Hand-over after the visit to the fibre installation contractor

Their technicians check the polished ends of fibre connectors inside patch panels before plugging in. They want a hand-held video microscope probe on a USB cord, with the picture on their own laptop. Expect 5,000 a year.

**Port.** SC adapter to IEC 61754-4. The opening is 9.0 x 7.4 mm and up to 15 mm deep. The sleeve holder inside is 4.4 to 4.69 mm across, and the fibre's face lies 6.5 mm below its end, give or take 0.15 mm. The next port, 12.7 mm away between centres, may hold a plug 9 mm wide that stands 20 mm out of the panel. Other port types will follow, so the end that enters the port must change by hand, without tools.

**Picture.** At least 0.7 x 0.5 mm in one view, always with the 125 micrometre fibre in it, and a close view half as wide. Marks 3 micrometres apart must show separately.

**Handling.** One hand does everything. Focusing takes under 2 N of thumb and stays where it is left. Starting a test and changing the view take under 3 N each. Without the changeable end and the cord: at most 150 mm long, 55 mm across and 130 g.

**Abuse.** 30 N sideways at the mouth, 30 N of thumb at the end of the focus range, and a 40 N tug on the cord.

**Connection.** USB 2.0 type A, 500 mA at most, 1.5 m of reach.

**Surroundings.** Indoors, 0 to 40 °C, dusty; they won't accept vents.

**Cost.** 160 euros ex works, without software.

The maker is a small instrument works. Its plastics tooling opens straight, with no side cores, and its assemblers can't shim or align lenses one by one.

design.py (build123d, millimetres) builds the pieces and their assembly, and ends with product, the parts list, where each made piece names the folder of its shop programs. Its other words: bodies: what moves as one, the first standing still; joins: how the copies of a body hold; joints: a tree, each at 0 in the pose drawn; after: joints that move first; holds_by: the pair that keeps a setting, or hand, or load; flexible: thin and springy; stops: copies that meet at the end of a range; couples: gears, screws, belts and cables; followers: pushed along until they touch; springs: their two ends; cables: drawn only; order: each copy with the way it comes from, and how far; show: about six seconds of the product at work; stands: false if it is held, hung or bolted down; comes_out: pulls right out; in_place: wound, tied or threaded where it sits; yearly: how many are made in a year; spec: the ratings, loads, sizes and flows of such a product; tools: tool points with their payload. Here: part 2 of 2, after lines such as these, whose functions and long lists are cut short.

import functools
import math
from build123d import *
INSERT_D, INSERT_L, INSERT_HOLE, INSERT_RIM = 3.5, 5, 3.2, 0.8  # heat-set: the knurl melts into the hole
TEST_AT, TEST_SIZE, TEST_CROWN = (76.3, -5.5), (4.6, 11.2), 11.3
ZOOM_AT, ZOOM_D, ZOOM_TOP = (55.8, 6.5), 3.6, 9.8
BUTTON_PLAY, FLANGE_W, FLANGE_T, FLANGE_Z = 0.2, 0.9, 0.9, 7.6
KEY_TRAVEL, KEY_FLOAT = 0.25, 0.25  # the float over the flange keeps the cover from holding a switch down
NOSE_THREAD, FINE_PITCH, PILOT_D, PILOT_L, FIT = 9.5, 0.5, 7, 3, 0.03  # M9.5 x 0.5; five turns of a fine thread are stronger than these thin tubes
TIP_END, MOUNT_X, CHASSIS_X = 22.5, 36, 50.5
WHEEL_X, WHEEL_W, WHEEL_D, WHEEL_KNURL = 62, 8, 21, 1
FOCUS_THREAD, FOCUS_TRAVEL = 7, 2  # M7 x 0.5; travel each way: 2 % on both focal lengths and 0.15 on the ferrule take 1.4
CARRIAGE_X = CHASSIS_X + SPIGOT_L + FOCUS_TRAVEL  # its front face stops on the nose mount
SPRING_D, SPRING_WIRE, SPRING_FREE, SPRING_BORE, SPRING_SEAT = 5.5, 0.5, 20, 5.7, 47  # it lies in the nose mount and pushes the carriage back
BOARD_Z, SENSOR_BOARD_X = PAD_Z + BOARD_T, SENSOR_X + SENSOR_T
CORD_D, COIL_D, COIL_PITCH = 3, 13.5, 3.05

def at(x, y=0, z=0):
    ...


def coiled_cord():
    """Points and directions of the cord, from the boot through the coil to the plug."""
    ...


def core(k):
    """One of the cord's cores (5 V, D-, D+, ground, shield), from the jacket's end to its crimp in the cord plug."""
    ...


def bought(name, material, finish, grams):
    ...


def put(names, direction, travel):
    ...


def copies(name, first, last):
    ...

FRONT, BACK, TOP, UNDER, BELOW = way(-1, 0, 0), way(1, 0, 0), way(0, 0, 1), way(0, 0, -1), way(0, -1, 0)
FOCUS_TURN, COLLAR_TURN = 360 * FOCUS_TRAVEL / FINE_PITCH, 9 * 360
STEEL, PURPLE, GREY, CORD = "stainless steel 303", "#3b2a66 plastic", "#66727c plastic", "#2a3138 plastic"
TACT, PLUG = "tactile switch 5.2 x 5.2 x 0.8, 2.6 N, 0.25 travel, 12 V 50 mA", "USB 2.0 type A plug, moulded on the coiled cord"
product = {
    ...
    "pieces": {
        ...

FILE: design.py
        "Objective": bought("cemented triplet lens, coated, 5.5 across, f 12.5", "glass", "clear", 0.35),
        "Focus lens": bought("achromatic doublet lens, coated, 4 across, f 8.5", "glass", "clear", 0.1),
        "Trap glass": bought("black absorbing filter glass, 7 across x 1", "glass", "black", 0.1),
        "Beam splitter": bought("50/50 plate beam splitter 7.6 x 6.4 x 0.5", "glass", "clear", 0.06),
        "Condenser": bought("half-ball condenser lens, 4 across, crown glass", "glass", "clear", 0.04),

        "LED": bought("blue LED 1206, reverse mount, 465 nm, 3 V 20 mA", "PC", "#4060ff plastic", 0.008),
        "Switch": bought(TACT, "PA6", "black plastic", 0.04),
        "Switch dome": bought(TACT, "stainless steel 304", "stainless steel", 0.01),
        "Image sensor": bought("CMOS image sensor 1/2.5 inch, 5 Mpixel, 48-pad 10 x 10, 0.3 W", "glass", "black plastic", 0.3),
        "Flex socket": bought("latching FFC connector, 20 ways at 0.5", "PA6", "ivory plastic", 0.2),
        "Flat cable": {**bought("flat flexible cable, 20 ways at 0.5, 35 long", "PET", "white plastic", 0.2), "flexible": True},
        "Cord socket": bought("wire-to-board connector JST BM05B-SRSS-TB, 5 ways, 1 A", "PA6", "ivory plastic", 0.1),
        "Cord plug": bought("crimp connector JST SHR-05V-S on the cord's cores, 5 ways, 1 A", "PBT-GF30", "white plastic", 0.1),
        "Board screw": {"bought": "ISO4762 M2x5", "finish": "zinc steel"},  # dry, in bare threads: they earth the chassis and the nose to the boards' ground pads
        "Front screw": {"bought": "ISO4762 M2x5", "finish": "blackened steel"},  # housing screws take a thread locker that spares PC-ABS, not listed as a join
        "Rear screw": {"bought": "ISO4762 M2.5x16", "finish": "blackened steel"},
        "Insert": {"bought": f"INSERT M2.5x{INSERT_L}"},
        "Cord end": bought("coiled USB 2.0 cord, 4 cores and shield, 1.83 m stretched", "TPU", CORD, 0.4),  # only the length in the boot; the rest, some 40 g, is under cables
        "Plug shell": bought(PLUG, "steel DC01", "nickel", 0.9),
        "Plug insulator": bought(PLUG, "PBT-GF30", "white plastic", 0.6),
        "Supply contact": bought(PLUG, "phosphor bronze", "gold", 0.012),
        "Data contact": bought(PLUG, "phosphor bronze", "gold", 0.011),
        "Plug grip": bought(PLUG, "PVC", CORD, 4.5),
    },
    "bodies": {
        "frame": [],
        "wheel": ["Focus wheel-1"],
        "carriage": ["Carriage-1", "Focus lens-1"],
        "test button": ["Test button-1"],
        "zoom button": ["Zoom button-1"],
        "test dome": ["Switch dome-1"],
        "zoom dome": ["Switch dome-2"],
        "collar": ["Collar-1"],
        "tip": ["Tip-1"],
        "rear collar": ["Collar-2"],
        "barrel": ["Front barrel-1", "Rear barrel-1", "Objective-1", "Nose key-1", "Nose key-2"],
    },
    "joins": [
        ["Name plate-1", "Cover shell-1", "glue"], ["Objective-1", "Front barrel-1", "glue"], ["Focus lens-1", "Carriage-1", "glue"], ["Trap glass-1", "Chassis-1", "glue"],
        ["Beam splitter-1", "Chassis-1", "glue"], ["Diffuser-1", "Chassis-1", "glue"], ["Dust seal-1", "Chassis-1", "glue"],
        ["Condenser-1", "Diffuser-1", "glue"], ["Boot-1", "Cord end-1", "overmould"],
        ["Nose mount-1", "Chassis-1", "glue"], ["Front barrel-1", "Rear barrel-1", "glue"], ["Guide screw-1", "Chassis-1", "glue"],  # thread locker
        ["Nose key-1", "Front barrel-1", "glue"], ["Nose key-2", "Rear barrel-1", "glue"],  # thread locker
        ["Cord plug-1", "Cord socket-1", "press"],  # held by its contacts and friction ribs
        *[[part, "Main board-1", "solder"] for part in ("LED-1", "Switch-1", "Switch-2", "Flex socket-1", "Cord socket-1")],
        *[[part, "Sensor board-1", "solder"] for part in ("Image sensor-1", "Flex socket-2")],
        *[["Flat cable-1", f"Flex socket-{k}", "clamp"] for k in (1, 2)],  # by the socket's latch, which is drawn shut
        *[[f"Insert-{k}", "Base shell-1", "press"] for k in (1, 2, 3, 4)],  # pressed in hot, so that the plastic flows into the knurl
    ],

    "joints": [
        {"name": "focus", "type": "hinge", "on": "frame", "moves": "wheel", "at": at(WHEEL_X + WHEEL_W / 2), "axis": BACK, "range": [-FOCUS_TURN, FOCUS_TURN],
         "holds_by": ["Thrust washer-2", "Focus wheel-1"]},
        {"name": "lens", "type": "slide", "on": "frame", "moves": "carriage", "at": at(WHEEL_X + WHEEL_W / 2), "axis": FRONT, "range": [-FOCUS_TRAVEL, FOCUS_TRAVEL]},
        *[{"name": f"{key} {part}", "type": "slide", "on": "frame", "moves": f"{key} {part}", "at": at(*place, z), "axis": UNDER, "range": [lift, KEY_TRAVEL]}
          for key, place in (("test", TEST_AT), ("zoom", ZOOM_AT)) for part, z, lift in (("button", FLANGE_Z, -KEY_FLOAT), ("dome", BOARD_Z, 0))],
        # Each collar's joint is its thread; once off it, the collar stays captive on the barrel, and the 3 mm pilot is all that has to be cleared
        {"name": "rear collar", "type": "screw", "on": "frame", "moves": "rear collar", "at": at(MOUNT_X), "axis": FRONT, "pitch": FINE_PITCH, "range": [0, COLLAR_TURN],
         "comes_out": True},
        {"name": "barrel", "type": "slide", "on": "frame", "moves": "barrel", "at": at(MOUNT_X), "axis": FRONT, "range": [0, PILOT_L + 1], "comes_out": True,
         "after": {"rear collar": COLLAR_TURN}},
        {"name": "tip", "type": "slide", "on": "barrel", "moves": "tip", "at": at(TIP_END), "axis": FRONT, "range": [0, PILOT_L + 1], "comes_out": True,
         "after": {"collar": COLLAR_TURN}},
        {"name": "collar", "type": "screw", "on": "tip", "moves": "collar", "at": at(TIP_END), "axis": BACK, "pitch": FINE_PITCH, "range": [0, COLLAR_TURN], "comes_out": True},
    ],
    "stops": [{"joint": "lens", "at": end, "between": ["Carriage-1", copy]} for end, copy in ((-FOCUS_TRAVEL, "Chassis-1"), (FOCUS_TRAVEL, "Nose mount-1"))],
    "couples": [{"follows": "lens", "drive": "focus", "ratio": FINE_PITCH / 360, "between": ["Carriage-1", "Focus wheel-1"]}],
    "followers": [{"joint": "test dome", "between": ["Switch dome-1", "Test button-1"], "toward": -1},
                  {"joint": "zoom dome", "between": ["Switch dome-2", "Zoom button-1"], "toward": -1}],
    "springs": [{"copy": "Preload spring-1", "from": ["carriage", at(CARRIAGE_X)], "to": ["frame", at(SPRING_SEAT)]}],
    "cables": [{"d": CORD_D, "finish": CORD, "through": coiled_cord()},
               *[{"d": 0.7, "finish": f"{colour} plastic", "through": core(k)} for k, colour in enumerate(("red", "white", "green", "black", "grey"))]],
    "order": [
        put("Base shell-1", UNDER, 30),
        put(copies("Insert", 1, 4), TOP, 10),
        {"group": "lens", "steps": [put("Carriage-1", BACK, 10), put("Focus lens-1", FRONT, 10)]},
        {"group": "sensor", "steps": [put("Sensor board-1", BACK, 10), put("Image sensor-1", FRONT, 10), put("Flex socket-2", BACK, 10)]},
        {"group": "board", "steps": [put("Main board-1", TOP, 10), put("LED-1", TOP, 10), put("Switch-1, Switch dome-1", TOP, 10),
                                     put("Switch-2, Switch dome-2", TOP, 10), put("Flex socket-1, Cord socket-1", TOP, 10)]},
        {"group": "lamp", "steps": [put("Diffuser-1", TOP, 10), put("Condenser-1", UNDER, 10)]},
        {"group": "wheel", "steps": [put("Focus wheel-1", TOP, 10), put("Thrust washer-1", FRONT, 5), put("Thrust washer-2", BACK, 5)]},  # grease holds the washers
        {"group": "optics", "steps": [
            put("Chassis-1", TOP, 10), put("Trap glass-1", UNDER, 10), put("Beam splitter-1", TOP, 15), put("@lamp", TOP, 10),
            put("@wheel", TOP, 25),
            put("@lens", FRONT, 35),  # greased, and drawn in by turning the wheel
            put("Guide screw-1", BELOW, 10), put("Preload spring-1", FRONT, 10), put("Nose mount-1", FRONT, 10), put("Dust seal-1", BACK, 10), put("@sensor", BACK, 10),
            put(copies("Board screw", 3, 4), BACK, 10), put("@board", TOP, 15), put(copies("Board screw", 1, 2), TOP, 10),
            {"put": ["Flat cable-1"], "in_place": "threaded"}]},  # bent by hand, pushed into both sockets and latched
        put("@optics", TOP, 30),
        put(copies("Front screw", 3, 4), UNDER, 15),
        {"group": "cord", "steps": [put("Cord end-1", TOP, 10), {"put": ["Boot-1"], "in_place": "poured"}]},  # injection moulded on the cord
        put("@cord", TOP, 15),
        put("Cord plug-1", TOP, 10),  # it comes crimped on the cord's cores
        put("Test button-1, Zoom button-1", TOP, 15),  # they are laid in the upturned cover and go on with it
        put("Cover shell-1", TOP, 30),
        put(copies("Front screw", 1, 2), TOP, 15),
        put(copies("Rear screw", 1, 4), TOP, 30),
        put("Name plate-1", TOP, 10),
        {"group": "rear barrel", "steps": [put("Rear barrel-1", BACK, 10), put("Nose key-2", BELOW, 5)]},
        {"group": "barrel", "steps": [put("Front barrel-1", FRONT, 10), put("Nose key-1", BELOW, 5), put("Objective-1", BACK, 15),
                                      put("Collar-1", BACK, 20), put("Collar-2", BACK, 10), put("@rear barrel", BACK, 12)]},
        put("@barrel", FRONT, 30),
        put("Tip-1", FRONT, 15),
        put("Plug shell-1, Plug insulator-1, Supply contact-1, Supply contact-2, Data contact-1, Data contact-2, Plug grip-1", [0, 0, 1], 20),  # it comes on the cord
    ],
    "show": [{"light": True, "seconds": 0.5}, {"move": {"focus": FOCUS_TURN}, "seconds": 1.5}, {"move": {"focus": -FOCUS_TURN / 2}, "seconds": 1.8},
             {"move": {"focus": 0}, "seconds": 0.8}, *[{"move": {key: depth}, "seconds": 0.35} for key in ("zoom button", "test button") for depth in (KEY_TRAVEL, 0)]],
    "stands": False,  # held by hand
    "spec": {
        "volts": 5, "watts": 0.9, "grams": 110,  # the probe in the hand; its plug weighs 6 g more, and the coil some 40
        "mates": [["Plug shell-1", "USB type A plug"], ["Tip-1", "SC adapter"]],
        "swap": {"pull": FRONT, "grip": "Tip-1", "release": "collar", "tools": False},
        "work": [{"drive": "focus", "by": "finger", "out": "lens", "travel": 2 * FOCUS_TRAVEL}],
    },
}
